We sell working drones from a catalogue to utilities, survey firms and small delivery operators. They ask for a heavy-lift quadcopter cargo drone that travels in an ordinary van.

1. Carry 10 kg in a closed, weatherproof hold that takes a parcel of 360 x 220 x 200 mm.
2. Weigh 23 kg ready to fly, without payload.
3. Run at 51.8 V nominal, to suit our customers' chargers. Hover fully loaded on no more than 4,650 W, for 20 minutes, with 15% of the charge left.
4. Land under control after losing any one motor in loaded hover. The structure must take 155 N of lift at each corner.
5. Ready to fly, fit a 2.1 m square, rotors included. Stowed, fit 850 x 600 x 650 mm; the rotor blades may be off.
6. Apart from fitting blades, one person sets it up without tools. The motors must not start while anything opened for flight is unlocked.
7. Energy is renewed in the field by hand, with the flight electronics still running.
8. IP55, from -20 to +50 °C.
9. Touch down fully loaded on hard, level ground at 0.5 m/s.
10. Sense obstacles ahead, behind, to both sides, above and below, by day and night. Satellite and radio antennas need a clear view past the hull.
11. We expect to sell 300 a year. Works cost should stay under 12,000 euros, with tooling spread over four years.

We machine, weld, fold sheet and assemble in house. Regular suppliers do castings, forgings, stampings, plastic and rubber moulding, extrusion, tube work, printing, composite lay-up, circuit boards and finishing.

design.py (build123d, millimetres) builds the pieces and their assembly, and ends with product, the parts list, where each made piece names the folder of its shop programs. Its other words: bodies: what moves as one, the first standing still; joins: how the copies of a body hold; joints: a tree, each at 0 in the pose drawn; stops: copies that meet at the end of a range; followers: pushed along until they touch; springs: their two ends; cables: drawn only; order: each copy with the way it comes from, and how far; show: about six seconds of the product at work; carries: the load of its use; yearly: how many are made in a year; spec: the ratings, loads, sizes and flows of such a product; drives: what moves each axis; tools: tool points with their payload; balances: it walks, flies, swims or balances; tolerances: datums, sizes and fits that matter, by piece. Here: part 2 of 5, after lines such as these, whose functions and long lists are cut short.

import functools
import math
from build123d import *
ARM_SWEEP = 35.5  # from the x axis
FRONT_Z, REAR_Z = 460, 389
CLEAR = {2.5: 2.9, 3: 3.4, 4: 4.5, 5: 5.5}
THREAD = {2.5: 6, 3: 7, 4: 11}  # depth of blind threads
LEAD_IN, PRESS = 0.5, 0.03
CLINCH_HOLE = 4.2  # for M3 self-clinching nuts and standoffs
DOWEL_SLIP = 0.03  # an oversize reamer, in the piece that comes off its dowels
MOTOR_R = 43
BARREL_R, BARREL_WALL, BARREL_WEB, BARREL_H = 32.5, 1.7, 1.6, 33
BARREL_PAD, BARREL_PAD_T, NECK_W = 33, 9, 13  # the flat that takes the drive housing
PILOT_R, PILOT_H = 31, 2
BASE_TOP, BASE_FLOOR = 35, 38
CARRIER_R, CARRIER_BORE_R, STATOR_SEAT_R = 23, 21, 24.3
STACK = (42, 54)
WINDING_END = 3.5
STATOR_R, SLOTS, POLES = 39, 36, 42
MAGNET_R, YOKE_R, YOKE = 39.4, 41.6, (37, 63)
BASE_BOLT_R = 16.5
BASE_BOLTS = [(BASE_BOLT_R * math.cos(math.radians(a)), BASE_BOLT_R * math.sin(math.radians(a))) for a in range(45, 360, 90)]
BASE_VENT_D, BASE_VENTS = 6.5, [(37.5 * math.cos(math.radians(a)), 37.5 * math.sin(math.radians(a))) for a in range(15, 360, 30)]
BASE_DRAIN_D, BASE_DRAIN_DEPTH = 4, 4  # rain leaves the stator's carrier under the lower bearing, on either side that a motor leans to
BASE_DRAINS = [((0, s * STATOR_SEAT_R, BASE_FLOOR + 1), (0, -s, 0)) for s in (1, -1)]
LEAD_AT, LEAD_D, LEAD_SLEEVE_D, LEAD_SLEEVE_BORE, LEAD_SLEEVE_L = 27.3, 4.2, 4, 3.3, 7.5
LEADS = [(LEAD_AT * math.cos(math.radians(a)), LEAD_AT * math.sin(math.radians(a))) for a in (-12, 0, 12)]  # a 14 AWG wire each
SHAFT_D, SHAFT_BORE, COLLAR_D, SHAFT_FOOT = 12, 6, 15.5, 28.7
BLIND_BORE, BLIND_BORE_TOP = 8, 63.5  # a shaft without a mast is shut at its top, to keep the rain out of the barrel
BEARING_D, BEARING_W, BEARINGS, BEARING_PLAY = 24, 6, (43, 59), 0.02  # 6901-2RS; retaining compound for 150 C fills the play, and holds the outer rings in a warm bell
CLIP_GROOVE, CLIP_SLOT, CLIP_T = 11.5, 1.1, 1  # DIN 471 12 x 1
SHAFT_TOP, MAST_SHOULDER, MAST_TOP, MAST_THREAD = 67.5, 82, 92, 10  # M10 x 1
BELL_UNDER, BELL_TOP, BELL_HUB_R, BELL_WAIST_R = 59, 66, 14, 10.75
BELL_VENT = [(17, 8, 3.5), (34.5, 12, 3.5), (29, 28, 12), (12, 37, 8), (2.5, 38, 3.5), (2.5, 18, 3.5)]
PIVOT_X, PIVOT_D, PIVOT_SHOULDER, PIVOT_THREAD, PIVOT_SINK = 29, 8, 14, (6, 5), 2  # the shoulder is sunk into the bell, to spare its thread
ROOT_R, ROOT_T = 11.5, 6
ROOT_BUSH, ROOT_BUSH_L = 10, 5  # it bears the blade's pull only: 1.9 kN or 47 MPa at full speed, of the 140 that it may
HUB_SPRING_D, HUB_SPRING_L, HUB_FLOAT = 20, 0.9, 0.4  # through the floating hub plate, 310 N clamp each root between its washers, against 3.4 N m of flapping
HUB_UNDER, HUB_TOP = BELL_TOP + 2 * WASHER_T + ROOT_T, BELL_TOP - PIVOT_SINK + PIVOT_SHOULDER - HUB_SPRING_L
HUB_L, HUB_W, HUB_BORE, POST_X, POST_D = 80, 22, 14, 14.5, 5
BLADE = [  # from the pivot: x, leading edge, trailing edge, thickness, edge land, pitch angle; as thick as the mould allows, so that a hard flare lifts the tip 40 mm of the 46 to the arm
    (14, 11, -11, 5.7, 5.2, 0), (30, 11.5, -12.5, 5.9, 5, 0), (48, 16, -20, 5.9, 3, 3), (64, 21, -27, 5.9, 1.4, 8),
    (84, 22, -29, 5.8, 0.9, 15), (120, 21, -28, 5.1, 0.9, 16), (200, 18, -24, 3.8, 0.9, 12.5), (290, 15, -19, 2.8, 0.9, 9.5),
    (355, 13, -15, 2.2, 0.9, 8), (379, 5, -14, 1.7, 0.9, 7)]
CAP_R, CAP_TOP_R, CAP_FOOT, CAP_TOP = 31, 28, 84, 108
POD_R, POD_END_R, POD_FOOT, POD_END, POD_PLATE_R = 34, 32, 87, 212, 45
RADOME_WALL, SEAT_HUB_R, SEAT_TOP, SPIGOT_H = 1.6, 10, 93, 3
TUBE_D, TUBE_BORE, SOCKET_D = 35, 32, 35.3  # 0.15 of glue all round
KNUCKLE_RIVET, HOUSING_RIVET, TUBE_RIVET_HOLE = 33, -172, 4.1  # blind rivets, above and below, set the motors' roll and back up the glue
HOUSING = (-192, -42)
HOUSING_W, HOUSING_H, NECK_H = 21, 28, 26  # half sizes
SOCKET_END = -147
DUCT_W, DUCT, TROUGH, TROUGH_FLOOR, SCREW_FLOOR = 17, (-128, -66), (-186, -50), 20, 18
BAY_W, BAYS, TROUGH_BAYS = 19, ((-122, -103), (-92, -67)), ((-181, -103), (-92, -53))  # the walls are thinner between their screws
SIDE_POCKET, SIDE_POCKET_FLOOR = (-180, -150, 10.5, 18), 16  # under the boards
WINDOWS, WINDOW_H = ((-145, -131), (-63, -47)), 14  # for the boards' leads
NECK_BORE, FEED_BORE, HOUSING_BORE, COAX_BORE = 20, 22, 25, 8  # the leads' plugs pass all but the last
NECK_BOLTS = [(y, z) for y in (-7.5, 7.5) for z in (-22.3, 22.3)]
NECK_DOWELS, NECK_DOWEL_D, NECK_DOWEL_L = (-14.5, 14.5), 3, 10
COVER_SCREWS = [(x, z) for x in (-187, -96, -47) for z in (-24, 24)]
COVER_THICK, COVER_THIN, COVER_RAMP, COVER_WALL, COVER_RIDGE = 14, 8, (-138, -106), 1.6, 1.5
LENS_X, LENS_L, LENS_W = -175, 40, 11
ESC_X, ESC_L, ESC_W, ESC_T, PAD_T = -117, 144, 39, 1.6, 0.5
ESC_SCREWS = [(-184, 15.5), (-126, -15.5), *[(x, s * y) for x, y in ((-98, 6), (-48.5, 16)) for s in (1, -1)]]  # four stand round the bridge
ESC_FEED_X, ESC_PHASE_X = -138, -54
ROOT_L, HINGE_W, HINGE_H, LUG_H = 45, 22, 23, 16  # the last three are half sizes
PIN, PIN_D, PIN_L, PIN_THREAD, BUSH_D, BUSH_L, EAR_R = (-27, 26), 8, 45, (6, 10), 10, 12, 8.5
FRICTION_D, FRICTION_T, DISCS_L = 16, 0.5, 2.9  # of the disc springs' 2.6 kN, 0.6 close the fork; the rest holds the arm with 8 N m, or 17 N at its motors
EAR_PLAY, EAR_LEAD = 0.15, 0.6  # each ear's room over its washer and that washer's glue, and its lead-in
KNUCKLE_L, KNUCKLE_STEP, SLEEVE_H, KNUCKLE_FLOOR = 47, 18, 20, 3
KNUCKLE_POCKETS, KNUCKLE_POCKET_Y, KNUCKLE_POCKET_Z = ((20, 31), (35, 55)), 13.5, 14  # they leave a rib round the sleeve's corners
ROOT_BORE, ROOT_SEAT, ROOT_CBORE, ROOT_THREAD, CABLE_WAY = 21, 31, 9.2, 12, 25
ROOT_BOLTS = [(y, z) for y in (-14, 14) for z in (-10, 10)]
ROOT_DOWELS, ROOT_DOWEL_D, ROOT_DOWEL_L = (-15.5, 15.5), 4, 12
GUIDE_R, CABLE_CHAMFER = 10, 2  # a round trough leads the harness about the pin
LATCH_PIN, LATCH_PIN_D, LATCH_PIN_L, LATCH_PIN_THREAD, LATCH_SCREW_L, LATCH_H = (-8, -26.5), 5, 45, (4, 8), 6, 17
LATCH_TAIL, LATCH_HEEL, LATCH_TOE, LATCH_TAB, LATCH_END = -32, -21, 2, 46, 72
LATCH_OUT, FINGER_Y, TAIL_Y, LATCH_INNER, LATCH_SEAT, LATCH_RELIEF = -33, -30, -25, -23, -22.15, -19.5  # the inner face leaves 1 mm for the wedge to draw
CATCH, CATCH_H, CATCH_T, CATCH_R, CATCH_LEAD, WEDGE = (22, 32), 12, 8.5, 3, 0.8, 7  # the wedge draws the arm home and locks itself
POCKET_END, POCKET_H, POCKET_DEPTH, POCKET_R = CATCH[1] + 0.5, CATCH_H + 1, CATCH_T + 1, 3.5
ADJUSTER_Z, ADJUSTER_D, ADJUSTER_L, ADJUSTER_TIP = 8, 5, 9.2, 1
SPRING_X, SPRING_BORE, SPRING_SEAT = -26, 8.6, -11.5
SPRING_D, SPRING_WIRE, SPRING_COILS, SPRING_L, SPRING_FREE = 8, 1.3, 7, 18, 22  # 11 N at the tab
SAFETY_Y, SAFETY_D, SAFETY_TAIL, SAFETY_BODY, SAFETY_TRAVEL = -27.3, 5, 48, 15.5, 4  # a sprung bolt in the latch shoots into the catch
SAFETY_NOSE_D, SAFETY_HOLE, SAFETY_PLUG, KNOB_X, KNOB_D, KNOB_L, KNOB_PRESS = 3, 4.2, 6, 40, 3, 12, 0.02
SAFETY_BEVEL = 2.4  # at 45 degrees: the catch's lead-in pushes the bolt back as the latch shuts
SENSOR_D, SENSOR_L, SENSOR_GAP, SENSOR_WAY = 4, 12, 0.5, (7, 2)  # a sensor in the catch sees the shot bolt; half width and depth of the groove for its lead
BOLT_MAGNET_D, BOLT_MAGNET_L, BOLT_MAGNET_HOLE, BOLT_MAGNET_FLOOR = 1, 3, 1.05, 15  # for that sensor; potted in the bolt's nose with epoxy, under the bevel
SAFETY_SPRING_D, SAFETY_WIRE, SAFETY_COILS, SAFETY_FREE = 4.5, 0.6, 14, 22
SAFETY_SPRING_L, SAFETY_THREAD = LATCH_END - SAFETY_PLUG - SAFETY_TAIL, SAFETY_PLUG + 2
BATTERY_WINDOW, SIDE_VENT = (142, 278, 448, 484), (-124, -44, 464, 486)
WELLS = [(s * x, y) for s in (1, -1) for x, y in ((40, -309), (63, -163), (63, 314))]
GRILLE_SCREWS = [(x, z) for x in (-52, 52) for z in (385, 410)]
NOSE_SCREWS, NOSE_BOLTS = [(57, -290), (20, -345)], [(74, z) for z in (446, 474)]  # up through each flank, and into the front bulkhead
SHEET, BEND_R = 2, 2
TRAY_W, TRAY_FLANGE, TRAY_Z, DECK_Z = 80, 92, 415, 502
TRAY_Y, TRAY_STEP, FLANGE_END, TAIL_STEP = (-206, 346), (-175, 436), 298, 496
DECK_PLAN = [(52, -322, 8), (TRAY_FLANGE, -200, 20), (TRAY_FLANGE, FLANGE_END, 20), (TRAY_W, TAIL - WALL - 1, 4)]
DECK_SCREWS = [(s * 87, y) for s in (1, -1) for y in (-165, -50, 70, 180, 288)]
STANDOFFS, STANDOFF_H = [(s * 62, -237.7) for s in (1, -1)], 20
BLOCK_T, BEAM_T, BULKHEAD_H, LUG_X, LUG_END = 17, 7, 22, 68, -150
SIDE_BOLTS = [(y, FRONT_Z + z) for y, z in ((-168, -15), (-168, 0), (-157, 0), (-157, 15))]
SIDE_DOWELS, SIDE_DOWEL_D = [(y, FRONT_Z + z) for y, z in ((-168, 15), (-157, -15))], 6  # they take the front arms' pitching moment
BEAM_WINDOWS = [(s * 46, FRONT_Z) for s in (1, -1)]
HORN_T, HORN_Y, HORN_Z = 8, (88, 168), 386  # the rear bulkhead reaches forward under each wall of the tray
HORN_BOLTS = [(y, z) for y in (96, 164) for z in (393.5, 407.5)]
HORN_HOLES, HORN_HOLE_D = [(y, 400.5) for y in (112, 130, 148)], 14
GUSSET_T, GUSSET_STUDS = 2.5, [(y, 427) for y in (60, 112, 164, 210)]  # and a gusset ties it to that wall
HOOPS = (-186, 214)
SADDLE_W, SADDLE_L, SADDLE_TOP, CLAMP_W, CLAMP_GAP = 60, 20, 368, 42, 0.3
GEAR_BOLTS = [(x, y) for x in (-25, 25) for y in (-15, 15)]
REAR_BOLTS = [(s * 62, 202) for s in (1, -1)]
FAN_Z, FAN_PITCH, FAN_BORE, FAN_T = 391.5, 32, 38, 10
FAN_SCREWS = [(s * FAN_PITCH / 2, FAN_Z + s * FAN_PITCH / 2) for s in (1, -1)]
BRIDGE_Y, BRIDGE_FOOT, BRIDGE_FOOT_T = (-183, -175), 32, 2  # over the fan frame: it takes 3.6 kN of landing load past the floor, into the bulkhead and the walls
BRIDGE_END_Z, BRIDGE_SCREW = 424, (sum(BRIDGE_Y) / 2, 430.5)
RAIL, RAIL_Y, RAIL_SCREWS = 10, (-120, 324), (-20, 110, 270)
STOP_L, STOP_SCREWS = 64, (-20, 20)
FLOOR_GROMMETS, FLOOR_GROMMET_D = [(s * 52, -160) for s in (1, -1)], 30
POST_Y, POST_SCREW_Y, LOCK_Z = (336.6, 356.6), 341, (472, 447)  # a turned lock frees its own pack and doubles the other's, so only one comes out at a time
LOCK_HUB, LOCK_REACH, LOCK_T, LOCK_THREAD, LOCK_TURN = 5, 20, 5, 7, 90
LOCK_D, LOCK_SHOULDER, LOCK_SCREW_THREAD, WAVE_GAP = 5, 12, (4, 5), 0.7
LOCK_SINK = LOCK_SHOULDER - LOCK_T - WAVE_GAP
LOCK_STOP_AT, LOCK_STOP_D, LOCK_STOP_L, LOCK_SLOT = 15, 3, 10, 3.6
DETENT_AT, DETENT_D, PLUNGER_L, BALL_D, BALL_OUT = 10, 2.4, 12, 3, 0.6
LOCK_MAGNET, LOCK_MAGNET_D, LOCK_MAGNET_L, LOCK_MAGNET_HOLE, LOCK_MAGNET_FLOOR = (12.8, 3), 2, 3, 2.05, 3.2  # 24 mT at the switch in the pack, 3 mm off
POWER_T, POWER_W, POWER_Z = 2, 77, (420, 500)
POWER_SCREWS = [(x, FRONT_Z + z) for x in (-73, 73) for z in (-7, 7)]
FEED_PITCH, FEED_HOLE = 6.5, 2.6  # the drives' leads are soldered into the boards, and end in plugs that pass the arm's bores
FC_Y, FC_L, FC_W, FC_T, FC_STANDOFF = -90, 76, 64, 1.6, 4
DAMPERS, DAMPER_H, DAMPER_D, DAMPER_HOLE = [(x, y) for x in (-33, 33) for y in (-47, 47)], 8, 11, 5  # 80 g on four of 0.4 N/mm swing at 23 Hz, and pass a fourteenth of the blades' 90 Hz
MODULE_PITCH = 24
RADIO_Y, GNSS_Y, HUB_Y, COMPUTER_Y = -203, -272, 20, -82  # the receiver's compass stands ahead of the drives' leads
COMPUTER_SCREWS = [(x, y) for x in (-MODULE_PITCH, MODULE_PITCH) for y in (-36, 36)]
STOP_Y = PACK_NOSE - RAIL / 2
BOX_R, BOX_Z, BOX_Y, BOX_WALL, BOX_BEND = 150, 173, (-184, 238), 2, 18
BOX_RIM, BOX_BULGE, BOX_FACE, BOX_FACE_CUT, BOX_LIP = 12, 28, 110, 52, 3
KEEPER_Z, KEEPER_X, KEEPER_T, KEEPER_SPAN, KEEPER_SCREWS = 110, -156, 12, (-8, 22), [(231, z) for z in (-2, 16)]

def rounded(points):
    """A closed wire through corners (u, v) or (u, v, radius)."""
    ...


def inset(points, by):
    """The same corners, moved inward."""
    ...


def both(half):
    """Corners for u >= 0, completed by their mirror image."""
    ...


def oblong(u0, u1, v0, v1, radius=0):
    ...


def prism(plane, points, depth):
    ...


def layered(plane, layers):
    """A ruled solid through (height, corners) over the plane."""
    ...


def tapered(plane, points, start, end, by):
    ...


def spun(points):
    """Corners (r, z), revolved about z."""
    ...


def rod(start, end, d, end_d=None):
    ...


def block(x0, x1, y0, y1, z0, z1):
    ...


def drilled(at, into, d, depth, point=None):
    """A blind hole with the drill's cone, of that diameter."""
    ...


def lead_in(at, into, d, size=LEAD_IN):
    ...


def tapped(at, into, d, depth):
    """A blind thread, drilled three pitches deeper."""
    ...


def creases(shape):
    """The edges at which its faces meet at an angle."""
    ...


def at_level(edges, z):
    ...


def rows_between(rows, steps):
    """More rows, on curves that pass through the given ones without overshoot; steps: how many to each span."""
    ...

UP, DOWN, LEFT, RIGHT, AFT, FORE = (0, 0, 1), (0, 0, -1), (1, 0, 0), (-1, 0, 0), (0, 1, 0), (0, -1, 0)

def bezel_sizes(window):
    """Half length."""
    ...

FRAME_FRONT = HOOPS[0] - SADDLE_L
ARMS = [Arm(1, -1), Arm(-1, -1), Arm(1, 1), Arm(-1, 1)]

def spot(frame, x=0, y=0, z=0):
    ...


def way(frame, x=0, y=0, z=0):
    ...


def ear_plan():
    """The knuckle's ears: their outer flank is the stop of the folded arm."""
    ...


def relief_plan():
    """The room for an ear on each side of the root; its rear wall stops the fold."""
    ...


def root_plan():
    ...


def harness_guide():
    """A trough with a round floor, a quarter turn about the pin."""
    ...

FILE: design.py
def dowel_seat(at, into, d, length):
    return rod(at, Vector(at) + Vector(into) * (length / 2 + 0.5), d)


def dowel_hole(at, into, d, length, slip=0):
    """Drilled on past the reamer's end."""
    return [dowel_seat(at, into, d + slip, length), drilled(at, into, d - 0.2, length / 2 + 1.5)]


def make_hinge_root():
    with BuildPart() as root:
        add(prism(Plane.XY.offset(-HINGE_H), root_plan(), 2 * HINGE_H))
        add([prism(Plane.XY.offset(z), relief_plan(), HINGE_H - LUG_H) for z in (LUG_H, -HINGE_H)], mode=Mode.SUBTRACT)
        add(block(-ROOT_L, 0, -40, -HINGE_W, -LATCH_H, LATCH_H), mode=Mode.SUBTRACT)
        add(prism(Plane.XZ.offset(-LATCH_RELIEF), [(-60, -LATCH_H), (-4, -LATCH_H, 5.5), (-4, LATCH_H, 5.5), (-60, LATCH_H)], 5), mode=Mode.SUBTRACT)
        with Locations(PIN):
            Cylinder(BUSH_D / 2, 60, mode=Mode.SUBTRACT)
        with Locations(LATCH_PIN):
            Cylinder(LATCH_PIN_D / 2, 60, mode=Mode.SUBTRACT)
        add([lead_in((*PIN, s * LUG_H), (0, 0, -s), BUSH_D) for s in (1, -1)], mode=Mode.SUBTRACT)
        add(rod((0, 0, 0), (-ROOT_L, 0, 0), ROOT_BORE), mode=Mode.SUBTRACT)
        add(harness_guide(), mode=Mode.SUBTRACT)
        add([rod((0, y, z), (-ROOT_L, y, z), CLEAR[5]) for y, z in ROOT_BOLTS], mode=Mode.SUBTRACT)
        add([rod((0, y, z), (-ROOT_SEAT, y, z), ROOT_CBORE) for y, z in ROOT_BOLTS], mode=Mode.SUBTRACT)
        add([dowel_seat((-ROOT_L, 0, z), LEFT, ROOT_DOWEL_D, ROOT_DOWEL_L) for z in ROOT_DOWELS], mode=Mode.SUBTRACT)
        add(rod((SPRING_X, -30, 0), (SPRING_X, SPRING_SEAT, 0), SPRING_BORE), mode=Mode.SUBTRACT)
    return root.part


def wedge_end(depth):
    """Where the catch ends, so far out from the knuckle's side."""
    return CATCH[1] - depth * math.tan(math.radians(WEDGE))


def catch():
    plan = lambda depth: oblong(CATCH[0], wedge_end(depth), -CATCH_H, CATCH_H, CATCH_R)
    shoulder = CATCH_T - CATCH_LEAD
    return layered(Plane.XZ.offset(HINGE_W), [(0, plan(0)), (shoulder, plan(shoulder)), (CATCH_T, inset(plan(shoulder), CATCH_LEAD))])


EAR_GAP, EAR_LEAD_END = LUG_H + FRICTION_T + EAR_PLAY, -6
ADJUSTER_X = wedge_end(-SAFETY_Y - ADJUSTER_TIP - HINGE_W) + ADJUSTER_L
SENSOR_X = SAFETY_TAIL - SAFETY_BODY - SAFETY_TRAVEL - SENSOR_GAP - SENSOR_L


def ear_lead_plan():
    """The edge of an ear that leads over the washer; the chamfer runs out toward the ear's foot."""
    (_, slant, _), tip = ear_plan()[1:3]
    foot = slant - EAR_LEAD_END - 2 * EAR_LEAD
    return [(EAR_LEAD_END, foot), (PIN[0] + 10, slant - PIN[0] - 10), tip, (0, tip[1]), (0, foot)]


def ear_lead(side):
    low, high = side * (EAR_GAP - 0.1), side * (EAR_GAP + EAR_LEAD + 0.1)
    kept = layered(Plane.XY, [(low, inset(ear_lead_plan(), EAR_LEAD + 0.1)), (high, inset(ear_lead_plan(), -0.1))])
    return block(-50, EAR_LEAD_END, -20, 40, *sorted((low, high))).cut(kept)


def make_knuckle():
    with BuildPart() as knuckle:
        add(block(0, KNUCKLE_STEP, -HINGE_W, HINGE_W, -HINGE_H, HINGE_H))
        add(block(0, KNUCKLE_L, -HINGE_W, HINGE_W, -SLEEVE_H, SLEEVE_H))
        add(prism(Plane.XY.offset(-HINGE_H), ear_plan(), 2 * HINGE_H))
        add(block(-50, 0, -40, 40, -EAR_GAP, EAR_GAP), mode=Mode.SUBTRACT)
        add([ear_lead(s) for s in (1, -1)], mode=Mode.SUBTRACT)
        add([prism(Plane.XY.offset(up * KNUCKLE_POCKET_Z), oblong(*span, *sorted((s * KNUCKLE_POCKET_Y, s * 30)), 3.5), up * SLEEVE_H)
             for span in KNUCKLE_POCKETS for s in (1, -1) for up in (1, -1)], mode=Mode.SUBTRACT)
        add(catch())
        add(rod((CATCH[0], SAFETY_Y, 0), (CATCH[1], SAFETY_Y, 0), SAFETY_HOLE), mode=Mode.SUBTRACT)
        add(block(0, SENSOR_WAY[1], -HINGE_W, 0, -SENSOR_WAY[0], SENSOR_WAY[0]), mode=Mode.SUBTRACT)
        with Locations(PIN):
            Cylinder(PIN_D / 2, 60, mode=Mode.SUBTRACT)
        with Locations((KNUCKLE_RIVET, 0)):
            Cylinder(TUBE_RIVET_HOLE / 2, 60, mode=Mode.SUBTRACT)
        add([lead_in((*PIN, s * HINGE_H), (0, 0, -s), PIN_D) for s in (1, -1)], mode=Mode.SUBTRACT)
        add(rod((KNUCKLE_FLOOR, 0, 0), (KNUCKLE_L, 0, 0), SOCKET_D), mode=Mode.SUBTRACT)
        add([rod((0, 0, 0), (KNUCKLE_L, 0, 0), FEED_BORE), lead_in((0, 0, 0), LEFT, FEED_BORE, CABLE_CHAMFER)], mode=Mode.SUBTRACT)
        add(lead_in((KNUCKLE_L, 0, 0), RIGHT, SOCKET_D), mode=Mode.SUBTRACT)
    return knuckle.part


def latch_plan():
    h = LATCH_H - 0.2
    return [(LATCH_TAIL, -h, 2), (LATCH_TAB - 2, -h, 3), (LATCH_TAB + 6, -12, 6), (LATCH_END, -12, 5), (LATCH_END, 12, 5),
            (LATCH_TAB + 6, 12, 6), (LATCH_TAB - 2, h, 3), (LATCH_TAIL, h, 2)]


KNOB_SLOT = oblong(KNOB_X - KNOB_D / 2, KNOB_X + KNOB_D / 2 + SAFETY_TRAVEL, -1.6, 1.6, 1.5)


def make_latch():
    """A sprung lever whose pocket drops over the knuckle's catch."""
    with BuildPart() as latch:
        add(prism(Plane.XZ.offset(-LATCH_SEAT), latch_plan(), LATCH_SEAT - LATCH_OUT))
        add([block(LATCH_TOE, LATCH_END, LATCH_INNER, 0, -20, 20), block(LATCH_TAIL, LATCH_HEEL, TAIL_Y, 0, -20, 20)], mode=Mode.SUBTRACT)
        add([prism(Plane.XZ, oblong(LATCH_TAB - 6, LATCH_END + 12, *sorted((s * SAFETY_D, s * 30)), 5.5), -FINGER_Y) for s in (1, -1)], mode=Mode.SUBTRACT)  # room for fingers
        add(prism(Plane.XZ.offset(HINGE_W), oblong(0, POCKET_END, -POCKET_H, POCKET_H, POCKET_R), POCKET_DEPTH), mode=Mode.SUBTRACT)
        add([rod((CATCH[0], SAFETY_Y, z), (LATCH_TAB, SAFETY_Y, z), ADJUSTER_D) for z in (-ADJUSTER_Z, ADJUSTER_Z)], mode=Mode.SUBTRACT)
        add(rod((SPRING_X, -HINGE_W, 0), (SPRING_X, SPRING_SEAT - SPRING_L, 0), SPRING_BORE), mode=Mode.SUBTRACT)
        add([rod((CATCH[0], SAFETY_Y, 0), (LATCH_END, SAFETY_Y, 0), SAFETY_D), rod((LATCH_END - SAFETY_THREAD, SAFETY_Y, 0), (LATCH_END, SAFETY_Y, 0), 6)], mode=Mode.SUBTRACT)
        add(prism(Plane.XZ.offset(-SAFETY_Y), KNOB_SLOT, SAFETY_Y - LATCH_OUT), mode=Mode.SUBTRACT)
        with Locations(LATCH_PIN):
            Cylinder((LATCH_PIN_D + 0.03) / 2, 60, mode=Mode.SUBTRACT)
    return latch.part


def make_latch_spring():
    return tube(SPRING_D, SPRING_D - 2 * SPRING_WIRE, SPRING_L)


def safety_profile():
    """From its nose to its tail."""
    r, nose, tip = (SAFETY_D - 0.05) / 2, SAFETY_NOSE_D / 2, SAFETY_BODY + SAFETY_TRAVEL
    return [(nose - 0.2, tip), (nose, tip - 0.2), (nose, SAFETY_BODY), (r - 0.3, SAFETY_BODY), (r, SAFETY_BODY - 0.3), (r, 0)]


BEVEL_FOOT = (-SAFETY_NOSE_D / 2 - 0.2, SAFETY_BODY + SAFETY_TRAVEL - SAFETY_BEVEL - 0.2)  # on the side that faces the knuckle


def make_safety_bolt():
    profile, z, (x, foot) = safety_profile(), SAFETY_TAIL - KNOB_X, BEVEL_FOOT
    with BuildPart() as bolt:
        add(turned([*profile, (0, 0), (0, profile[0][1])]))
        add(rod((-SAFETY_D, 0, z), (SAFETY_D, 0, z), KNOB_D - KNOB_PRESS), mode=Mode.SUBTRACT)
        add(prism(Plane.XZ.offset(-SAFETY_D), [BEVEL_FOOT, (x + SAFETY_NOSE_D, foot + SAFETY_NOSE_D), (x, foot + SAFETY_NOSE_D)], 2 * SAFETY_D), mode=Mode.SUBTRACT)
        add(drilled((0, 0, profile[0][1]), DOWN, BOLT_MAGNET_HOLE, profile[0][1] - BOLT_MAGNET_FLOOR), mode=Mode.SUBTRACT)
    return bolt.part


def make_safety_spring():
    return tube(SAFETY_SPRING_D, SAFETY_SPRING_D - 2 * SAFETY_WIRE, SAFETY_SPRING_L)


def make_arm_tube(arm):
    length = tube_length(arm)
    with BuildPart() as arm_tube:
        add(tube(TUBE_D, TUBE_BORE, length))
        for z, angle in ((KNUCKLE_RIVET - KNUCKLE_FLOOR, 0), (length + HOUSING_RIVET - SOCKET_END, arm.twist)):
            add(rod((-TUBE_D, 0, z), (TUBE_D, 0, z), TUBE_RIVET_HOLE).rotate(Axis.Z, angle), mode=Mode.SUBTRACT)
    return arm_tube.part


def housing_plan():
    x0, x1 = HOUSING
    half = [(x0, HOUSING_W, 2), (x1, HOUSING_W), (x1, NECK_W), (-BARREL_PAD, NECK_W)]
    return [*half, *[(p[0], -p[1], *p[2:]) for p in reversed(half)]]


def make_drive_housing():
    """Joins tube and barrel, and carries a drive board on each wall of a duct that the rotors blow through."""
    with BuildPart() as housing:
        add(prism(Plane.XY.offset(-HOUSING_H), housing_plan(), 2 * HOUSING_H))
        for s in (1, -1):
            level = Plane.XY.offset(s * HOUSING_H)
            add(prism(level, oblong(HOUSING[1], 0, -30, 30), s * (NECK_H - HOUSING_H)), mode=Mode.SUBTRACT)
            add(prism(level, oblong(*TROUGH, -DUCT_W, DUCT_W, 5.5), s * (TROUGH_FLOOR - HOUSING_H)), mode=Mode.SUBTRACT)
            add(prism(level, oblong(WINDOWS[0][0], TROUGH[1], -DUCT_W, DUCT_W, 5.5), s * (SCREW_FLOOR - HOUSING_H)), mode=Mode.SUBTRACT)
            add([prism(level, oblong(*bay, -BAY_W, BAY_W, 5.5), s * (TROUGH_FLOOR - HOUSING_H)) for bay in TROUGH_BAYS], mode=Mode.SUBTRACT)
            add([prism(Plane.XZ.offset(s * SIDE_POCKET_FLOOR), [(x, up * z, r) for x, z, r in oblong(*SIDE_POCKET, 3.5)], s * HOUSING_W) for up in (1, -1)], mode=Mode.SUBTRACT)
        for span, w in ((DUCT, DUCT_W), *[(bay, BAY_W) for bay in BAYS]):
            add(prism(Plane.XY.offset(-HOUSING_H), oblong(*span, -w, w, 5.5), 2 * HOUSING_H), mode=Mode.SUBTRACT)
        add([prism(Plane.XZ.offset(-HOUSING_W), oblong(*w, -WINDOW_H, WINDOW_H, 5.5), 2 * HOUSING_W) for w in WINDOWS], mode=Mode.SUBTRACT)
        add(rod((HOUSING[0], 0, 0), (SOCKET_END, 0, 0), SOCKET_D), mode=Mode.SUBTRACT)
        add(lead_in((HOUSING[0], 0, 0), LEFT, SOCKET_D), mode=Mode.SUBTRACT)
        add(rod((SOCKET_END, 0, 0), (WINDOWS[0][0] + 6, 0, 0), HOUSING_BORE), mode=Mode.SUBTRACT)
        add(rod((-BARREL_PAD, 0, 0), (WINDOWS[1][1] - 2, 0, 0), NECK_BORE), mode=Mode.SUBTRACT)
        add(rod((SOCKET_END, 0, 0), (-BARREL_PAD, 0, 0), COAX_BORE), mode=Mode.SUBTRACT)
        add([rod((-BARREL_PAD, y, z), (TROUGH[1] - 1, y, z), CLEAR[4]) for y, z in NECK_BOLTS], mode=Mode.SUBTRACT)
        add([rod((HOUSING[0], y, z), (TROUGH[0] + 1, y, z), CLEAR[4]) for y, z in NECK_BOLTS], mode=Mode.SUBTRACT)  # for the driver, and as drains
        add(rod((HOUSING_RIVET, 0, -HOUSING_H), (HOUSING_RIVET, 0, HOUSING_H), TUBE_RIVET_HOLE), mode=Mode.SUBTRACT)
        add([hole for z in NECK_DOWELS for hole in dowel_hole((-BARREL_PAD, 0, z), RIGHT, NECK_DOWEL_D, NECK_DOWEL_L)], mode=Mode.SUBTRACT)
        for s in (1, -1):
            add([tapped((x, s * HOUSING_W, z), (0, -s, 0), 2.5, THREAD[2.5]) for x, z in COVER_SCREWS], mode=Mode.SUBTRACT)
            add([tapped((x, s * HOUSING_W, -s * y), (0, -s, 0), 2.5, THREAD[2.5]) for x, y in ESC_SCREWS], mode=Mode.SUBTRACT)
    return housing.part


COVER_SEAT = 5.5  # under the screw heads


def cover_body(wall):
    """The drive cover over z = 0; y is the housing's height."""
    (x0, x1), (r0, r1) = HOUSING, COVER_RAMP
    plan = inset(oblong(x0, x1, -HOUSING_H, HOUSING_H, 6), wall)
    side = [(x0 - 5, -5), (x1 + 5, -5), (x1 + 5, COVER_THIN), (r1, COVER_THIN, 8), (r0, COVER_THICK, 8), (x0 + 9, COVER_THICK, 6), (x0 - 5, COVER_THICK - 7)]
    return (tapered(Plane.XY, plan, 0, 15, 0.5) & prism(Plane.XZ.offset(-40), inset(side, wall), 80)).solid()


def lens_plan(more=0):
    return inset(oblong(-LENS_W / 2, LENS_W / 2, -LENS_L / 2, LENS_L / 2, 4.5), -more)

def cover_room():
    with BuildPart() as room:
        add(cover_body(COVER_WALL))
        for x, y in COVER_SCREWS:
            corner = x + math.copysign(10, x + 117) * (abs(x + 117) > 50)
            post = oblong(min(x, corner) - 3.8, max(x, corner) + 3.8, *sorted((math.copysign(20.2, y), math.copysign(32, y))), 3)
            add(tapered(Plane.XY, post, 0, 15, -0.2), mode=Mode.SUBTRACT)
        fillet(creases(room.part) - at_level(room.edges(), 0), COVER_WALL / 2)
    return room.part


def cover_holes():
    return [*[rod((x, y, 0), (x, y, COVER_SEAT + 0.5), CLEAR[2.5] + 0.1, CLEAR[2.5]) for x, y in COVER_SCREWS],
            tapered(Plane.XY, lens_plan(0.14), COVER_THICK - 2.2, COVER_THICK + 0.5, 0.06).translate((LENS_X, 0, 0))]


def cover_outside():
    r0, r1 = COVER_RAMP
    with BuildPart() as outside:
        add(cover_body(0))
        for k in range(7):
            x = r0 + 3 + 4.3 * k
            top = COVER_THICK + (COVER_THIN - COVER_THICK) * (x - r0) / (r1 - r0)
            add(tapered(Plane.XY, oblong(x - 1, x + 1, -26.5, 26.5), top - 0.8, top + 1.1, 0.3))
        add(tapered(Plane.XY, oblong(r0 - 3, r0, -26.5, 26.5), COVER_THICK - 0.8, COVER_THICK + COVER_RIDGE, 0.4))
        add([rod((x, y, COVER_SEAT), (x, y, 16), 5, 5.4) for x, y in COVER_SCREWS], mode=Mode.SUBTRACT)
    return outside.part


def make_drive_cover():
    with BuildPart() as cover:
        add(cover_outside())
        add([cover_room(), *cover_holes()], mode=Mode.SUBTRACT)
    return cover.part


def make_light_lens():
    with BuildPart() as lens:
        add(prism(Plane.XY.offset(-1), lens_plan(0.9), 1))
        add(layered(Plane.XY, [(0, lens_plan()), (2.2, lens_plan(-0.1)), (3.3, lens_plan(-1.6))]))
    return lens.part


ESC_PLAN = oblong(-ESC_L / 2, ESC_L / 2, -ESC_W / 2, ESC_W / 2, 3)
ESC_HOLES = [(x - ESC_X, y) for x, y in ESC_SCREWS]
ESC_FEEDS, ESC_PHASES = [(ESC_FEED_X - ESC_X, s * FEED_PITCH) for s in (1, -1)], [(ESC_PHASE_X - ESC_X, k * FEED_PITCH) for k in (-1, 0, 1)]


def plate(plan, thickness, holes=(), cuts=()):
    """A flat piece on z = 0; holes: (x, y, diameter)."""
    with BuildPart() as flat:
        with BuildSketch():
            add(Face(rounded(plan)))
            for cut in cuts:
                add(Face(rounded(cut)), mode=Mode.SUBTRACT)
            for x, y, d in holes:
                with Locations((x, y)):
                    Circle(d / 2, mode=Mode.SUBTRACT)
        extrude(amount=thickness, dir=UP)
    return flat.part


def make_drive_board():
    return plate(ESC_PLAN, ESC_T, [*[(x, y, 2.7) for x, y in ESC_HOLES], *[(x, y, FEED_HOLE) for x, y in ESC_FEEDS + ESC_PHASES]])


PAD_PLAN = oblong(HOUSING[0] - ESC_X, HOUSING[1] - ESC_X, -HOUSING_H, HOUSING_H, 6)
PAD_HOLES = [(x - ESC_X, y, 3.2) for x, y in ESC_SCREWS + COVER_SCREWS]
PAD_WINDOWS = [oblong(at - ESC_X - 5.5, at - ESC_X + 5.5, -11, 11, 2) for at in (ESC_FEED_X, ESC_PHASE_X)]


def make_thermal_pad():
    return plate(PAD_PLAN, PAD_T, PAD_HOLES, PAD_WINDOWS)


def barrel_section():
    with BuildSketch() as section:
        Circle(BARREL_R)
        with Locations((-BARREL_PAD, 0)):
            Rectangle(BARREL_PAD_T, 2 * NECK_W, align=(Align.MIN, Align.CENTER))
        with BuildSketch(mode=Mode.SUBTRACT) as void:
            Circle(BARREL_R - BARREL_WALL)
            with Locations((BARREL_PAD_T - BARREL_PAD, 0)):
                Rectangle(20, 60, align=(Align.MAX, Align.CENTER), mode=Mode.SUBTRACT)
            with PolarLocations(BASE_BOLT_R, 4, 45):
                Circle(4, mode=Mode.SUBTRACT)
                Rectangle(20, BARREL_WEB, align=(Align.MIN, Align.CENTER), mode=Mode.SUBTRACT)
            fillet(void.vertices(), 0.8)
    return section.sketch


def make_barrel():
    with BuildPart() as barrel:
        extrude(barrel_section(), BARREL_H, both=True)
        for s in (1, -1):
            add(rod((0, 0, s * BARREL_H), (0, 0, s * (BARREL_H - PILOT_H)), 2 * PILOT_R), mode=Mode.SUBTRACT)
            add([tapped((x, y, s * (BARREL_H - PILOT_H)), (0, 0, -s), 4, THREAD[4]) for x, y in BASE_BOLTS], mode=Mode.SUBTRACT)
        inner = BARREL_PAD_T - BARREL_PAD
        add(rod((-BARREL_PAD, 0, 0), (inner + 0.5, 0, 0), NECK_BORE), mode=Mode.SUBTRACT)
        add([rod((-BARREL_PAD, y, z), (inner + 0.5, y, z), 4) for y, z in NECK_BOLTS], mode=Mode.SUBTRACT)
        add([hole for z in NECK_DOWELS for hole in dowel_hole((-BARREL_PAD, 0, z), LEFT, NECK_DOWEL_D, NECK_DOWEL_L, DOWEL_SLIP)], mode=Mode.SUBTRACT)
    return barrel.part


# ---------------------------------------------------------------- Motors and rotors

def turned(profile):
    with BuildPart() as piece:
        revolve(Plane.XZ * Face(rounded(profile)), Axis.Z)
    return piece.part


BASE_FOOT = BARREL_H - PILOT_H


def base_profile():
    """The pilot's side and the stator's side, each from its face outward, and the inside."""
    r, pilot, carrier, top = (SHAFT_D - PRESS) / 2, PILOT_R - 0.03, CARRIER_R - 0.02, STACK[1]
    return ([(pilot - 0.4, BASE_FOOT), (pilot, BASE_FOOT + 0.4), (pilot, BARREL_H), (MOTOR_R - 0.5, BARREL_H), (MOTOR_R, BARREL_H + 0.5)],
            [(carrier - 0.5, top), (carrier, top - 0.5), (carrier, STACK[0]), (STATOR_SEAT_R, STACK[0]), (STATOR_SEAT_R, BASE_TOP), (MOTOR_R, BASE_TOP)],
            [(CARRIER_BORE_R, top), (CARRIER_BORE_R, BASE_FLOOR), (r + 0.4, BASE_FLOOR), (r, BASE_FLOOR - 0.4), (r, BASE_FOOT)])


def make_motor_base():
    pilot, carrier, inside = base_profile()
    with BuildPart() as base:
        add(turned([*pilot, *carrier[::-1], *inside]))
        for places, d in ((BASE_BOLTS, CLEAR[4]), (BASE_VENTS, BASE_VENT_D), (LEADS, LEAD_D)):
            with Locations(*places):
                Cylinder(d / 2, 4 * STACK[1], mode=Mode.SUBTRACT)
        add([drilled(*drain, BASE_DRAIN_D, BASE_DRAIN_DEPTH) for drain in BASE_DRAINS], mode=Mode.SUBTRACT)
    return base.part


CLIPS = (BASE_FOOT - CLIP_SLOT, BEARINGS[1] + BEARING_W)  # where their grooves begin


def shaft_profile(mast):
    """The fixed, hollow shaft; a mast runs on past the rotor to carry an antenna."""
    r, groove, bore, thread = SHAFT_D / 2, CLIP_GROOVE / 2, (SHAFT_BORE if mast else BLIND_BORE) / 2, MAST_THREAD / 2
    slot = lambda z: [(r, z), (groove, z), (groove, z + CLIP_SLOT), (r, z + CLIP_SLOT)]
    end = ([(r, MAST_SHOULDER), (thread - 0.7, MAST_SHOULDER), (thread - 0.7, MAST_SHOULDER + 2), (thread, MAST_SHOULDER + 2), (thread, MAST_TOP - 0.7), (thread - 0.7, MAST_TOP), (bore, MAST_TOP)]
           if mast else [(r, SHAFT_TOP - 0.4), (r - 0.4, SHAFT_TOP), (0, SHAFT_TOP), (0, BLIND_BORE_TOP + 0.18 * BLIND_BORE), (bore, BLIND_BORE_TOP)])
    return [(bore, SHAFT_FOOT), (r - 0.4, SHAFT_FOOT), (r, SHAFT_FOOT + 0.4), *slot(CLIPS[0]), (r, BASE_FLOOR), (COLLAR_D / 2, BASE_FLOOR),
            (COLLAR_D / 2, BEARINGS[0]), (r, BEARINGS[0]), *slot(CLIPS[1]), *end]


def make_motor_shaft():
    return turned(shaft_profile(False))


def make_mast_shaft():
    return turned(shaft_profile(True))


SPACER_BORE, SPACER_L = SHAFT_D + 0.2, BEARINGS[1] - BEARINGS[0] - BEARING_W


def make_bearing_spacer():
    return tube(COLLAR_D, SPACER_BORE, SPACER_L)


def bell_vents():
    return [[(sx * x, sy * y, r) for x, y, r in BELL_VENT] for sx in (1, -1) for sy in (1, -1)]


def bell_profile():
    """The outside from the hub's face, the top's rim, and the lower and the upper bearing seat (H7 for 6901), each from its mouth."""
    seat, spigot, (low, high) = (BEARING_D + BEARING_PLAY) / 2, YOKE_R - 0.03, BEARINGS
    return ([(BELL_HUB_R, low), (BELL_HUB_R, BELL_UNDER), (spigot - 0.4, BELL_UNDER), (spigot, BELL_UNDER + 0.4), (spigot, YOKE[1]), (MOTOR_R, YOKE[1])],
            [(MOTOR_R - 1, BELL_TOP), (MOTOR_R, BELL_TOP - 1)],
            [(seat + 0.4, low), (seat, low + 0.4), (seat, low + BEARING_W), (BELL_WAIST_R, low + BEARING_W)],
            [(seat + 0.4, BELL_TOP), (seat, BELL_TOP - 0.4), (seat, high), (BELL_WAIST_R, high)])


def make_motor_bell():
    outside, rim, lower, upper = bell_profile()
    with BuildPart() as bell:
        add(turned([*outside, *rim[::-1], *upper, *lower[::-1]]))
        add([prism(Plane.XY.offset(BELL_UNDER), vent, 10) for vent in bell_vents()], mode=Mode.SUBTRACT)
        with Locations((-PIVOT_X, 0, BELL_TOP), (PIVOT_X, 0, BELL_TOP)):
            Cylinder(PIVOT_THREAD[0] / 2, 20, mode=Mode.SUBTRACT)
            Cylinder(PIVOT_D / 2, 2 * PIVOT_SINK, mode=Mode.SUBTRACT)
    return bell.part


def make_stator():
    low, high = STACK
    with BuildPart() as stator:
        with BuildSketch(Plane.XY.offset(low)):
            Circle(CARRIER_R + 3.6)
            with PolarLocations((CARRIER_R + STATOR_R) / 2 + 1, SLOTS):
                Rectangle(STATOR_R - CARRIER_R - 2.1, 2.6)
            Circle(CARRIER_R, mode=Mode.SUBTRACT)
        extrude(amount=high - low)
        with Locations((0, 0, (low + high) / 2)), PolarLocations(31.7, SLOTS):
            Box(11, 4.3, high - low + 2 * WINDING_END)
    return stator.part


def make_magnet_ring():
    with BuildPart() as ring:
        add(tube(2 * MOTOR_R, 2 * YOKE_R, YOKE[1] - YOKE[0]).translate((0, 0, YOKE[0])))
        with Locations((0, 0, sum(STACK) / 2)), PolarLocations((MAGNET_R + YOKE_R + 0.3) / 2, POLES):
            Box(YOKE_R + 0.3 - MAGNET_R, 4.8, STACK[1] - STACK[0] + 1)
    return ring.part


def make_hub_plate():
    with BuildPart() as hub:
        with BuildSketch(Plane.XY.offset(HUB_UNDER)):
            SlotOverall(HUB_L, HUB_W)
            Circle(HUB_BORE / 2, mode=Mode.SUBTRACT)
            with Locations((-PIVOT_X, 0), (PIVOT_X, 0)):
                Circle(PIVOT_D / 2, mode=Mode.SUBTRACT)
        extrude(amount=HUB_TOP - HUB_UNDER)
        with BuildSketch(Plane.XY.offset(BELL_TOP + HUB_FLOAT)):
            with Locations((-POST_X, 0), (POST_X, 0)):
                Circle(POST_D / 2)  # they stop the blades
        extrude(amount=HUB_UNDER - BELL_TOP - HUB_FLOAT)
    return hub.part


def blade_rows():
    return rows_between(BLADE, (1, 1, 1, 1, 2, 4, 4, 3, 2))


def aerofoil(x, lead, trail, thick, land, pitch):
    shape, share = (0, 0.62, 0.95, 1, 0.86, 0.62, 0.33, 0), 0.5 + 0.3 * min((x - BLADE[0][0]) / 90, 1)
    chord = [lead + (trail - lead) * k / 7 for k in range(8)]
    upper, lower = [[Vector(x, y, y * math.tan(math.radians(pitch)) + s * (land / 2 + (thick - land) * part * f)) for y, f in zip(chord, shape)]
                    for s, part in ((1, share), (-1, 1 - share))]
    curves = [Edge.make_spline(points, parameters=list(range(8))) for points in (upper, lower[::-1])]
    return Wire([curves[0], Edge.make_line(upper[-1], lower[-1]), curves[1], Edge.make_line(lower[0], upper[0])])


def blade_root():
    return prism(Plane.XY.offset(-ROOT_T / 2), [(-ROOT_R, -ROOT_R, ROOT_R), (20, -ROOT_R, 2), (20, ROOT_R, 2), (-ROOT_R, ROOT_R, ROOT_R)], ROOT_T)


@functools.cache
def make_ccw_blade():
    with BuildPart() as blade:
        add(Solid.make_loft([aerofoil(*row) for row in blade_rows()]))
        add(blade_root())
        Cylinder(ROOT_BUSH / 2 + 0.05, 20, mode=Mode.SUBTRACT)
    return blade.part


def make_cw_blade():
    with BuildPart() as blade:
        add(make_ccw_blade().mirror(Plane.XZ))
    return blade.part


def radome_profile(r, end_r, foot, end):
    w = RADOME_WALL
    return [(r, foot), (end_r, end, 3), (0, end), (0, end - w), (end_r - w, end - w, 3 - w), (r - w, foot)]


def make_antenna_cap():
    with BuildPart() as cap:
        add(turned(radome_profile(CAP_R, CAP_TOP_R, CAP_FOOT, CAP_TOP)))
        add(spun([(20, CAP_TOP - 0.5), (22.5, CAP_TOP - 0.5), (23, CAP_TOP + 0.1), (19.5, CAP_TOP + 0.1)]), mode=Mode.SUBTRACT)
    return cap.part


def make_antenna_pod():
    return turned(radome_profile(POD_R, POD_END_R, POD_FOOT, POD_END))


def seat_profile(rim, r, end_r, foot, end):
    """A disc that screws on to the mast and spigots into a radome."""
    spigot, thread, under = r - RADOME_WALL - 0.05, MAST_THREAD / 2, foot - 2
    taper = (r - end_r) / (end - foot) * SPIGOT_H
    lower = [(thread, MAST_SHOULDER), *([(SEAT_HUB_R + 8, MAST_SHOULDER), (SEAT_HUB_R + 8, under)] if under > MAST_SHOULDER else []), (rim, under)]
    return [*lower, (rim, foot), (spigot, foot), (spigot - taper, foot + SPIGOT_H),
            *([(SEAT_HUB_R, foot + SPIGOT_H), (SEAT_HUB_R, SEAT_TOP)] if foot + SPIGOT_H < SEAT_TOP else []), (thread, SEAT_TOP)]


CAP_SEAT = seat_profile(CAP_R, CAP_R, CAP_TOP_R, CAP_FOOT, CAP_TOP)
POD_SEAT = seat_profile(POD_PLATE_R, POD_R, POD_END_R, POD_FOOT, POD_END)


def antenna_seat(profile, r, foot):
    """Recessed inside its spigot."""
    with BuildPart() as disc:
        add(turned(profile))
        add(spun(oblong(SEAT_HUB_R, r - RADOME_WALL - 2, foot, foot + SPIGOT_H)), mode=Mode.SUBTRACT)
    return disc.part


def make_cap_seat():
    return antenna_seat(CAP_SEAT, CAP_R, CAP_FOOT)


def make_pod_seat():
    return antenna_seat(POD_SEAT, POD_R, POD_FOOT)


# ---------------------------------------------------------------- Frame

def foot_corner(arm, depth, across):
    """A point of a bulkhead's end block, from the face that takes the hinge root; across is toward the fold."""
    level = Pos(arm.foot.position) * Rot(0, 0, (-1 if arm.front else 1) * ARM_SWEEP)
    return spot(level, -depth, across * arm.hand)[:2]


def arm_holes(arms):
    return [hole for arm in arms for hole in (rod(spot(arm.foot, 1), spot(arm.foot, -CABLE_WAY), ROOT_BORE),
                                              *[tapped(spot(arm.foot, 0, y, z), way(arm.foot, -1), 5, ROOT_THREAD) for y, z in ROOT_BOLTS],
                                              *[dowel_seat(spot(arm.foot, z=z), way(arm.foot, -1), ROOT_DOWEL_D + DOWEL_SLIP, ROOT_DOWEL_L) for z in ROOT_DOWELS])]


def front_bulkhead_plan():
    corner = functools.partial(foot_corner, ARMS[0])
    front, wall = corner(0, -HINGE_W)[1], TRAY_W - SHEET
    return both([(0, front), corner(0, -HINGE_W), corner(0, HINGE_W), (wall, TRAY_STEP[0] - 4, 6.5), (wall, LUG_END), (LUG_X, LUG_END),
                 (LUG_X, -177, 6.5), (*corner(BLOCK_T, HINGE_W - 6), 6.5), (corner(BLOCK_T, -HINGE_W - 3.5)[0], front + BEAM_T, 6.5), (0, front + BEAM_T)])


def make_front_bulkhead():
    front = front_bulkhead_plan()[0][1]
    with BuildPart() as bulkhead:
        add(prism(Plane.XY.offset(FRONT_Z - BULKHEAD_H), front_bulkhead_plan(), 2 * BULKHEAD_H))
        add(arm_holes(ARMS[:2]), mode=Mode.SUBTRACT)
        add([rod((s * TRAY_W, y, z), (s * (LUG_X - 1), y, z), d) for s in (1, -1) for holes, d in ((SIDE_BOLTS, 5), (SIDE_DOWELS, SIDE_DOWEL_D)) for y, z in holes], mode=Mode.SUBTRACT)
        add([prism(Plane.XZ.offset(-front - BEAM_T - 1), oblong(x - 18, x + 18, z - 11, z + 11, 8), BEAM_T + 2) for x, z in BEAM_WINDOWS], mode=Mode.SUBTRACT)
        add([tapped((x, LUG_END, z), FORE, 3, THREAD[3]) for x, z in POWER_SCREWS], mode=Mode.SUBTRACT)
        add([tapped((x, y, FRONT_Z + BULKHEAD_H), DOWN, 3, THREAD[3]) for x, y in STANDOFFS], mode=Mode.SUBTRACT)
        add([rod((s * x, front, z), (s * x, front + BEAM_T + 1, z), 3) for s in (1, -1) for x, z in NOSE_BOLTS], mode=Mode.SUBTRACT)
    return bulkhead.part


def rear_bulkhead_plan():
    corner, y0, y1 = functools.partial(foot_corner, ARMS[2]), HOOPS[1] - SADDLE_L, HOOPS[1] + SADDLE_L
    (x, y), slant, inner = corner(BLOCK_T, HINGE_W), math.tan(math.radians(ARM_SWEEP)), TRAY_W - HORN_T
    horn = [(TRAY_W, y + (TRAY_W - x) * slant, 6.5), (TRAY_W, HORN_Y[0], 2), (inner, HORN_Y[0], 2), (inner, y + (x - inner) / slant, 6.5)]
    return both([(0, y1), (36, y1, 6), corner(0, -HINGE_W), corner(0, HINGE_W), *horn, (*corner(BLOCK_T, -11), 6.5), (38, y0, 6), (0, y0)])


REAR_POCKETS = [oblong(-19, 19, HOOPS[1] - 15, HOOPS[1] + 15, 6.5), both([(20, 205), (48, 202.5, 5.5), (57, 217, 5.5), (44, 224.5, 5.5), (20, 223)])]
AIR_GAP_W, AIR_GAP_Z, SHORT_THREAD = 13, 396, 8.5
UNDER_HORN = [(0, 300), (HORN_Y[1], 300), (HORN_Y[1], HORN_Z, 6.5), (0, HORN_Z)]


def make_rear_bulkhead():
    with BuildPart() as bulkhead:
        add(prism(Plane.XY.offset(SADDLE_TOP), rear_bulkhead_plan(), TRAY_Z - SADDLE_TOP))
        add([prism(Plane.XY.offset(SADDLE_TOP), pocket, 50) for pocket in REAR_POCKETS], mode=Mode.SUBTRACT)
        add(block(-AIR_GAP_W, AIR_GAP_W, 180, 250, AIR_GAP_Z, TRAY_Z), mode=Mode.SUBTRACT)
        add(prism(Plane.YZ.offset(-TRAY_W - 1), UNDER_HORN, 2 * TRAY_W + 2), mode=Mode.SUBTRACT)
        add([rod((-TRAY_W, y, z), (TRAY_W, y, z), d) for holes, d in ((HORN_BOLTS, 5), (HORN_HOLES, HORN_HOLE_D)) for y, z in holes], mode=Mode.SUBTRACT)
        add(arm_holes(ARMS[2:]), mode=Mode.SUBTRACT)
        add([tapped((x, HOOPS[1] + y, z), into, 4, THREAD[4]) for x, y in GEAR_BOLTS for z, into in ((SADDLE_TOP, UP), (TRAY_Z, DOWN))], mode=Mode.SUBTRACT)
        add([tapped((x, y, TRAY_Z), DOWN, 4, SHORT_THREAD) for x, y in REAR_BOLTS], mode=Mode.SUBTRACT)
    return bulkhead.part


GUSSET_PLAN = [(52, 416, 4), (HORN_Y[0], 416, 6), (HORN_Y[0], HORN_Z + 1, 4), (171, HORN_Z + 1, 4), (171, 416, 6), (218, 416, 4), (218, 437, 4), (52, 437, 4)]
GUSSET_WINDOW = oblong(106, 154, 394, 414, 8)
GUSSET_HOLES = [(y, z, CLEAR[5]) for y, z in HORN_BOLTS + GUSSET_STUDS]


def make_gusset():
    return plate(GUSSET_PLAN, GUSSET_T, GUSSET_HOLES, [GUSSET_WINDOW])


FRAME_BACK, FRAME_WAIST, WING_T, WING_WINDOW = HOOPS[0] + SADDLE_L, 23.5, 5, 39


def make_fan_frame():
    """Carries the front hoop, the chin grille and the fan."""
    y0, y1 = FRAME_FRONT, FRAME_BACK
    with BuildPart() as frame:
        add(prism(Plane.XY.offset(SADDLE_TOP), both([(56, y0), (56, y0 + WING_T), (30, y0 + WING_T), (30, y1)]), TRAY_Z - SADDLE_TOP))
        add(rod((0, y0, FAN_Z), (0, y1, FAN_Z), FAN_BORE), mode=Mode.SUBTRACT)
        add([prism(Plane.XZ.offset(-y1), oblong(x - 7, x + 7, SADDLE_TOP + 5, TRAY_Z - 5, 5.5), 50) for x in (-WING_WINDOW, WING_WINDOW)], mode=Mode.SUBTRACT)
        add([prism(Plane.XZ.offset(-y1), oblong(*sorted((s * FRAME_WAIST, s * WING_WINDOW)), FAN_Z - 8.5, FAN_Z + 8.5, 6.5), y1 - y0 - WING_T) for s in (1, -1)], mode=Mode.SUBTRACT)
        add([tapped((x, HOOPS[0] + y, z), into, 4, THREAD[4]) for x, y in GEAR_BOLTS for z, into in ((SADDLE_TOP, UP), (TRAY_Z, DOWN))], mode=Mode.SUBTRACT)
        add([tapped((x, y1, z), FORE, 3, THREAD[3]) for x, z in FAN_SCREWS], mode=Mode.SUBTRACT)
        add([rod((x, y0, z), (x, y0 + WING_T, z), 2.5) for x, z in GRILLE_SCREWS], mode=Mode.SUBTRACT)
    return frame.part


BAY_SCREWS = [*[(x, STOP_Y) for x in STOP_SCREWS], *[(0, y) for y in (*RAIL_SCREWS, POST_SCREW_Y)]]
FLOOR_BOLTS = [(x, hoop + y) for hoop in HOOPS for x, y in GEAR_BOLTS]
FLOOR_HOLES = [*[(x, y, CLEAR[4]) for x, y in FLOOR_BOLTS + REAR_BOLTS], *[(x, COMPUTER_Y + y, CLEAR[3]) for x, y in COMPUTER_SCREWS], *[(x, y, CLEAR[3]) for x, y in BAY_SCREWS],
               *[(x, y, FLOOR_GROMMET_D) for x, y in FLOOR_GROMMETS]]
FLOOR_CUTS = [oblong(*sorted((s * x0, s * x1)), y0, y1, r) for s in (1, -1) for x0, x1, y0, y1, r in
              ((36, 66, -125, -40, 8), (12, 66, -28, 60, 8), (12, 66, 72, 180, 8), (28, 66, 244, 332, 8))]
BEZEL_SCREWS = [((w[0] + w[1]) / 2 + s * bezel_sizes(w)[2], (w[2] + w[3]) / 2) for w in (BATTERY_WINDOW, SIDE_VENT) for s in (-1, 1)]
WALL_SEATS = [(BEZEL_SCREWS, CLINCH_HOLE), (GUSSET_STUDS, 5)]
WALL_CUTS = [oblong(-108, -60, 430, 486, 8), oblong(-40, 26, 430, 486, 8), oblong(92, 140, 440, 486, 8), oblong(156, 264, 440, 484, 8), oblong(282, 334, 436, 486, 8)]
WALL_HOLES = [*[(y, z, CLEAR[5]) for y, z in SIDE_BOLTS], (*BRIDGE_SCREW, CLEAR[4])]


def make_battery_tray():
    """A folded hat section: the spine of the airframe and the bay of both batteries."""
    t, r, (y0, y1) = SHEET, BEND_R, TRAY_Y
    section = both([(TRAY_W, TRAY_Z, r + t), (TRAY_W, DECK_Z - t, r), (TRAY_FLANGE, DECK_Z - t), (TRAY_FLANGE, DECK_Z), (TRAY_W - t, DECK_Z, r + t), (TRAY_W - t, TRAY_Z + t, r)])
    with BuildPart() as tray:
        add(prism(Plane.XZ.offset(-y1), section, y1 - y0))
        add([block(-100, 100, y0, TRAY_STEP[0], TRAY_STEP[1], 520), block(-100, 100, FLANGE_END, y1, TAIL_STEP, 520)], mode=Mode.SUBTRACT)
        add([prism(Plane.XY.offset(TRAY_Z), cut, t) for cut in FLOOR_CUTS], mode=Mode.SUBTRACT)
        add([prism(Plane.YZ.offset(-TRAY_W), cut, 2 * TRAY_W) for cut in WALL_CUTS], mode=Mode.SUBTRACT)
        add([rod((x, y, TRAY_Z), (x, y, TRAY_Z + t), d) for x, y, d in FLOOR_HOLES], mode=Mode.SUBTRACT)
        add([rod((-TRAY_W, y, z), (TRAY_W, y, z), d) for y, z, d in (*WALL_HOLES, *[(*at, d) for places, d in (*WALL_SEATS, (SIDE_DOWELS, SIDE_DOWEL_D)) for at in places])], mode=Mode.SUBTRACT)
        add([rod((x, y, DECK_Z), (x, y, DECK_Z - t), CLINCH_HOLE) for x, y in DECK_SCREWS], mode=Mode.SUBTRACT)
    return tray.part


MODULE_SCREWS = [(s * MODULE_PITCH, y) for y in (RADIO_Y, GNSS_Y, HUB_Y) for s in (-1, 1)]
DECK_HOLES = [*[(x, y, CLEAR[3]) for x, y in (*DECK_SCREWS, *STANDOFFS, *MODULE_SCREWS, (0, POST_SCREW_Y))], *[(x, FC_Y + y, DAMPER_HOLE) for x, y in DAMPERS]]
DECK_CUTS = [oblong(-56, 56, -180, -154, 8), oblong(-24, 24, -140, -20, 8), oblong(-24, 24, 60, 220, 8), oblong(-24, 24, 268, 316, 8), oblong(-24, 24, -314, -298, 6),
             *[oblong(-17, 17, y - half, y + half, 6) for y, half in ((RADIO_Y, 16), (GNSS_Y, 13), (HUB_Y, 22))],
             *[oblong(*sorted((s * x0, s * x1)), y0, y1, 8) for s in (1, -1) for x0, x1, y0, y1 in
               ((36, 54, -292, -248), (38, 74, -228, -186), (42, 76, -148, -40), (36, 76, -28, 80), (34, 76, 92, 190), (34, 76, 202, 302))]]


def make_deck_plate():
    return plate(both(DECK_PLAN), SHEET, [*[(x, y, CLINCH_HOLE) for x, y in WELLS], *DECK_HOLES], DECK_CUTS)


FLOOR_Z, BRIDGE_TOP = TRAY_Z + SHEET, FRONT_Z - BULKHEAD_H
BRIDGE_BOLTS = [(x, y) for x, y in FLOOR_BOLTS if BRIDGE_Y[1] < y < FRAME_BACK]
BRIDGE_WINDOWS = [oblong(x - 10, x + 10, FLOOR_Z + 6, BRIDGE_TOP - 6, 4) for x in (-24, 0, 24)]


def make_landing_bridge():
    """Stands on the floor over the fan frame, and bears against the bulkhead's underside."""
    (y0, y1), wall = BRIDGE_Y, TRAY_W - SHEET
    side = both([(BRIDGE_FOOT, FLOOR_Z), (BRIDGE_FOOT + 9, FLOOR_Z + 3, 8), (wall, BRIDGE_END_Z), (wall, BRIDGE_TOP)])
    with BuildPart() as bridge:
        add(prism(Plane.XZ.offset(-y1), side, y1 - y0))
        add(block(-BRIDGE_FOOT, BRIDGE_FOOT, y1, FRAME_BACK, FLOOR_Z, FLOOR_Z + BRIDGE_FOOT_T))
        add([prism(Plane.XZ.offset(-y1), window, y1 - y0) for window in BRIDGE_WINDOWS], mode=Mode.SUBTRACT)
        add([rod((x, y, FLOOR_Z), (x, y, FLOOR_Z + BRIDGE_FOOT_T), CLEAR[4]) for x, y in BRIDGE_BOLTS], mode=Mode.SUBTRACT)
        add([tapped((s * wall, *BRIDGE_SCREW), (-s, 0, 0), 4, SHORT_THREAD) for s in (1, -1)], mode=Mode.SUBTRACT)
    return bridge.part


def make_bay_rail():
    with BuildPart() as rail:
        add(block(-RAIL / 2, RAIL / 2, *RAIL_Y, 0, RAIL))
        add([rod((0, y, 0), (0, y, RAIL), 3) for y in RAIL_SCREWS], mode=Mode.SUBTRACT)
    return rail.part


def make_bay_stop():
    """The packs come home against it, short of their sockets' faces."""
    with BuildPart() as stop:
        add(block(-STOP_L / 2, STOP_L / 2, -RAIL / 2, RAIL / 2, 0, RAIL))
        add([rod((x, 0, 0), (x, 0, RAIL), 3) for x in STOP_SCREWS], mode=Mode.SUBTRACT)
    return stop.part

KEEPER_START, KEEPER_END = BOX_Y[1] - 12, BOX_Y[1] + BOX_RIM + 7
LOCK_SEATS = [Plane(at, across, AFT).location for at, across in (((0, POST_Y[1], LOCK_Z[0]), LEFT), ((0, POST_Y[1], LOCK_Z[1]), RIGHT), ((KEEPER_X, KEEPER_END, KEEPER_Z), LEFT))]
PLUNGER_THREAD = PLUNGER_L + 2


def lock_holes(seat, depth):
    """For the shoulder screw, the stop pin and the ball plunger of a turn lock; the plunger is screwed in and set from behind."""
    return [rod(spot(seat), spot(seat, z=-LOCK_SINK), LOCK_D), tapped(spot(seat, z=-LOCK_SINK), FORE, 4, LOCK_THREAD),
            *dowel_hole(spot(seat, y=-LOCK_STOP_AT), FORE, LOCK_STOP_D, LOCK_STOP_L),
            rod(spot(seat, y=-DETENT_AT), spot(seat, 0, -DETENT_AT, -depth), 5), drilled(spot(seat, 0, -DETENT_AT, -depth), AFT, CLEAR[5], depth - PLUNGER_THREAD)]


def make_tail_post():
    with BuildPart() as post:
        add(block(-RAIL / 2, RAIL / 2, *POST_Y, FLOOR_Z, DECK_Z))
        add([tapped((0, POST_SCREW_Y, z), into, 3, THREAD[3]) for z, into in ((FLOOR_Z, UP), (DECK_Z, DOWN))], mode=Mode.SUBTRACT)
        add([hole for seat in LOCK_SEATS[:2] for hole in lock_holes(seat, POST_Y[1] - POST_Y[0])], mode=Mode.SUBTRACT)
    return post.part


LOCK_PLAN = [(-LOCK_HUB, LOCK_HUB, LOCK_HUB), (-LOCK_HUB, -LOCK_REACH, 2), (LOCK_REACH, -LOCK_REACH, LOCK_REACH), (LOCK_REACH, LOCK_HUB, 2)]
LOCK_HOLES = [(0, 0, LOCK_D + 0.1), (DETENT_AT, 0, DETENT_D), (0, -DETENT_AT, DETENT_D)]
LOCK_SLOT_TRIM = math.degrees((LOCK_SLOT - LOCK_STOP_D) / 2 / LOCK_STOP_AT)  # so that its ends meet the pin


def make_turn_lock():
    """A quadrant with a slot for its stop pin and a detent hole for each end."""
    with BuildPart() as lock:
        add(plate(LOCK_PLAN, LOCK_T, LOCK_HOLES))
        with BuildSketch():
            SlotArc(Edge.make_circle(LOCK_STOP_AT, start_angle=LOCK_SLOT_TRIM - LOCK_TURN, end_angle=-LOCK_SLOT_TRIM), LOCK_SLOT)
        extrude(amount=LOCK_T, dir=UP, mode=Mode.SUBTRACT)
        add(drilled((*LOCK_MAGNET, 0), UP, LOCK_MAGNET_HOLE, LOCK_MAGNET_FLOOR), mode=Mode.SUBTRACT)
    return lock.part


POWER_PLAN = oblong(-POWER_W, POWER_W, *(z - FRONT_Z for z in POWER_Z), 2)
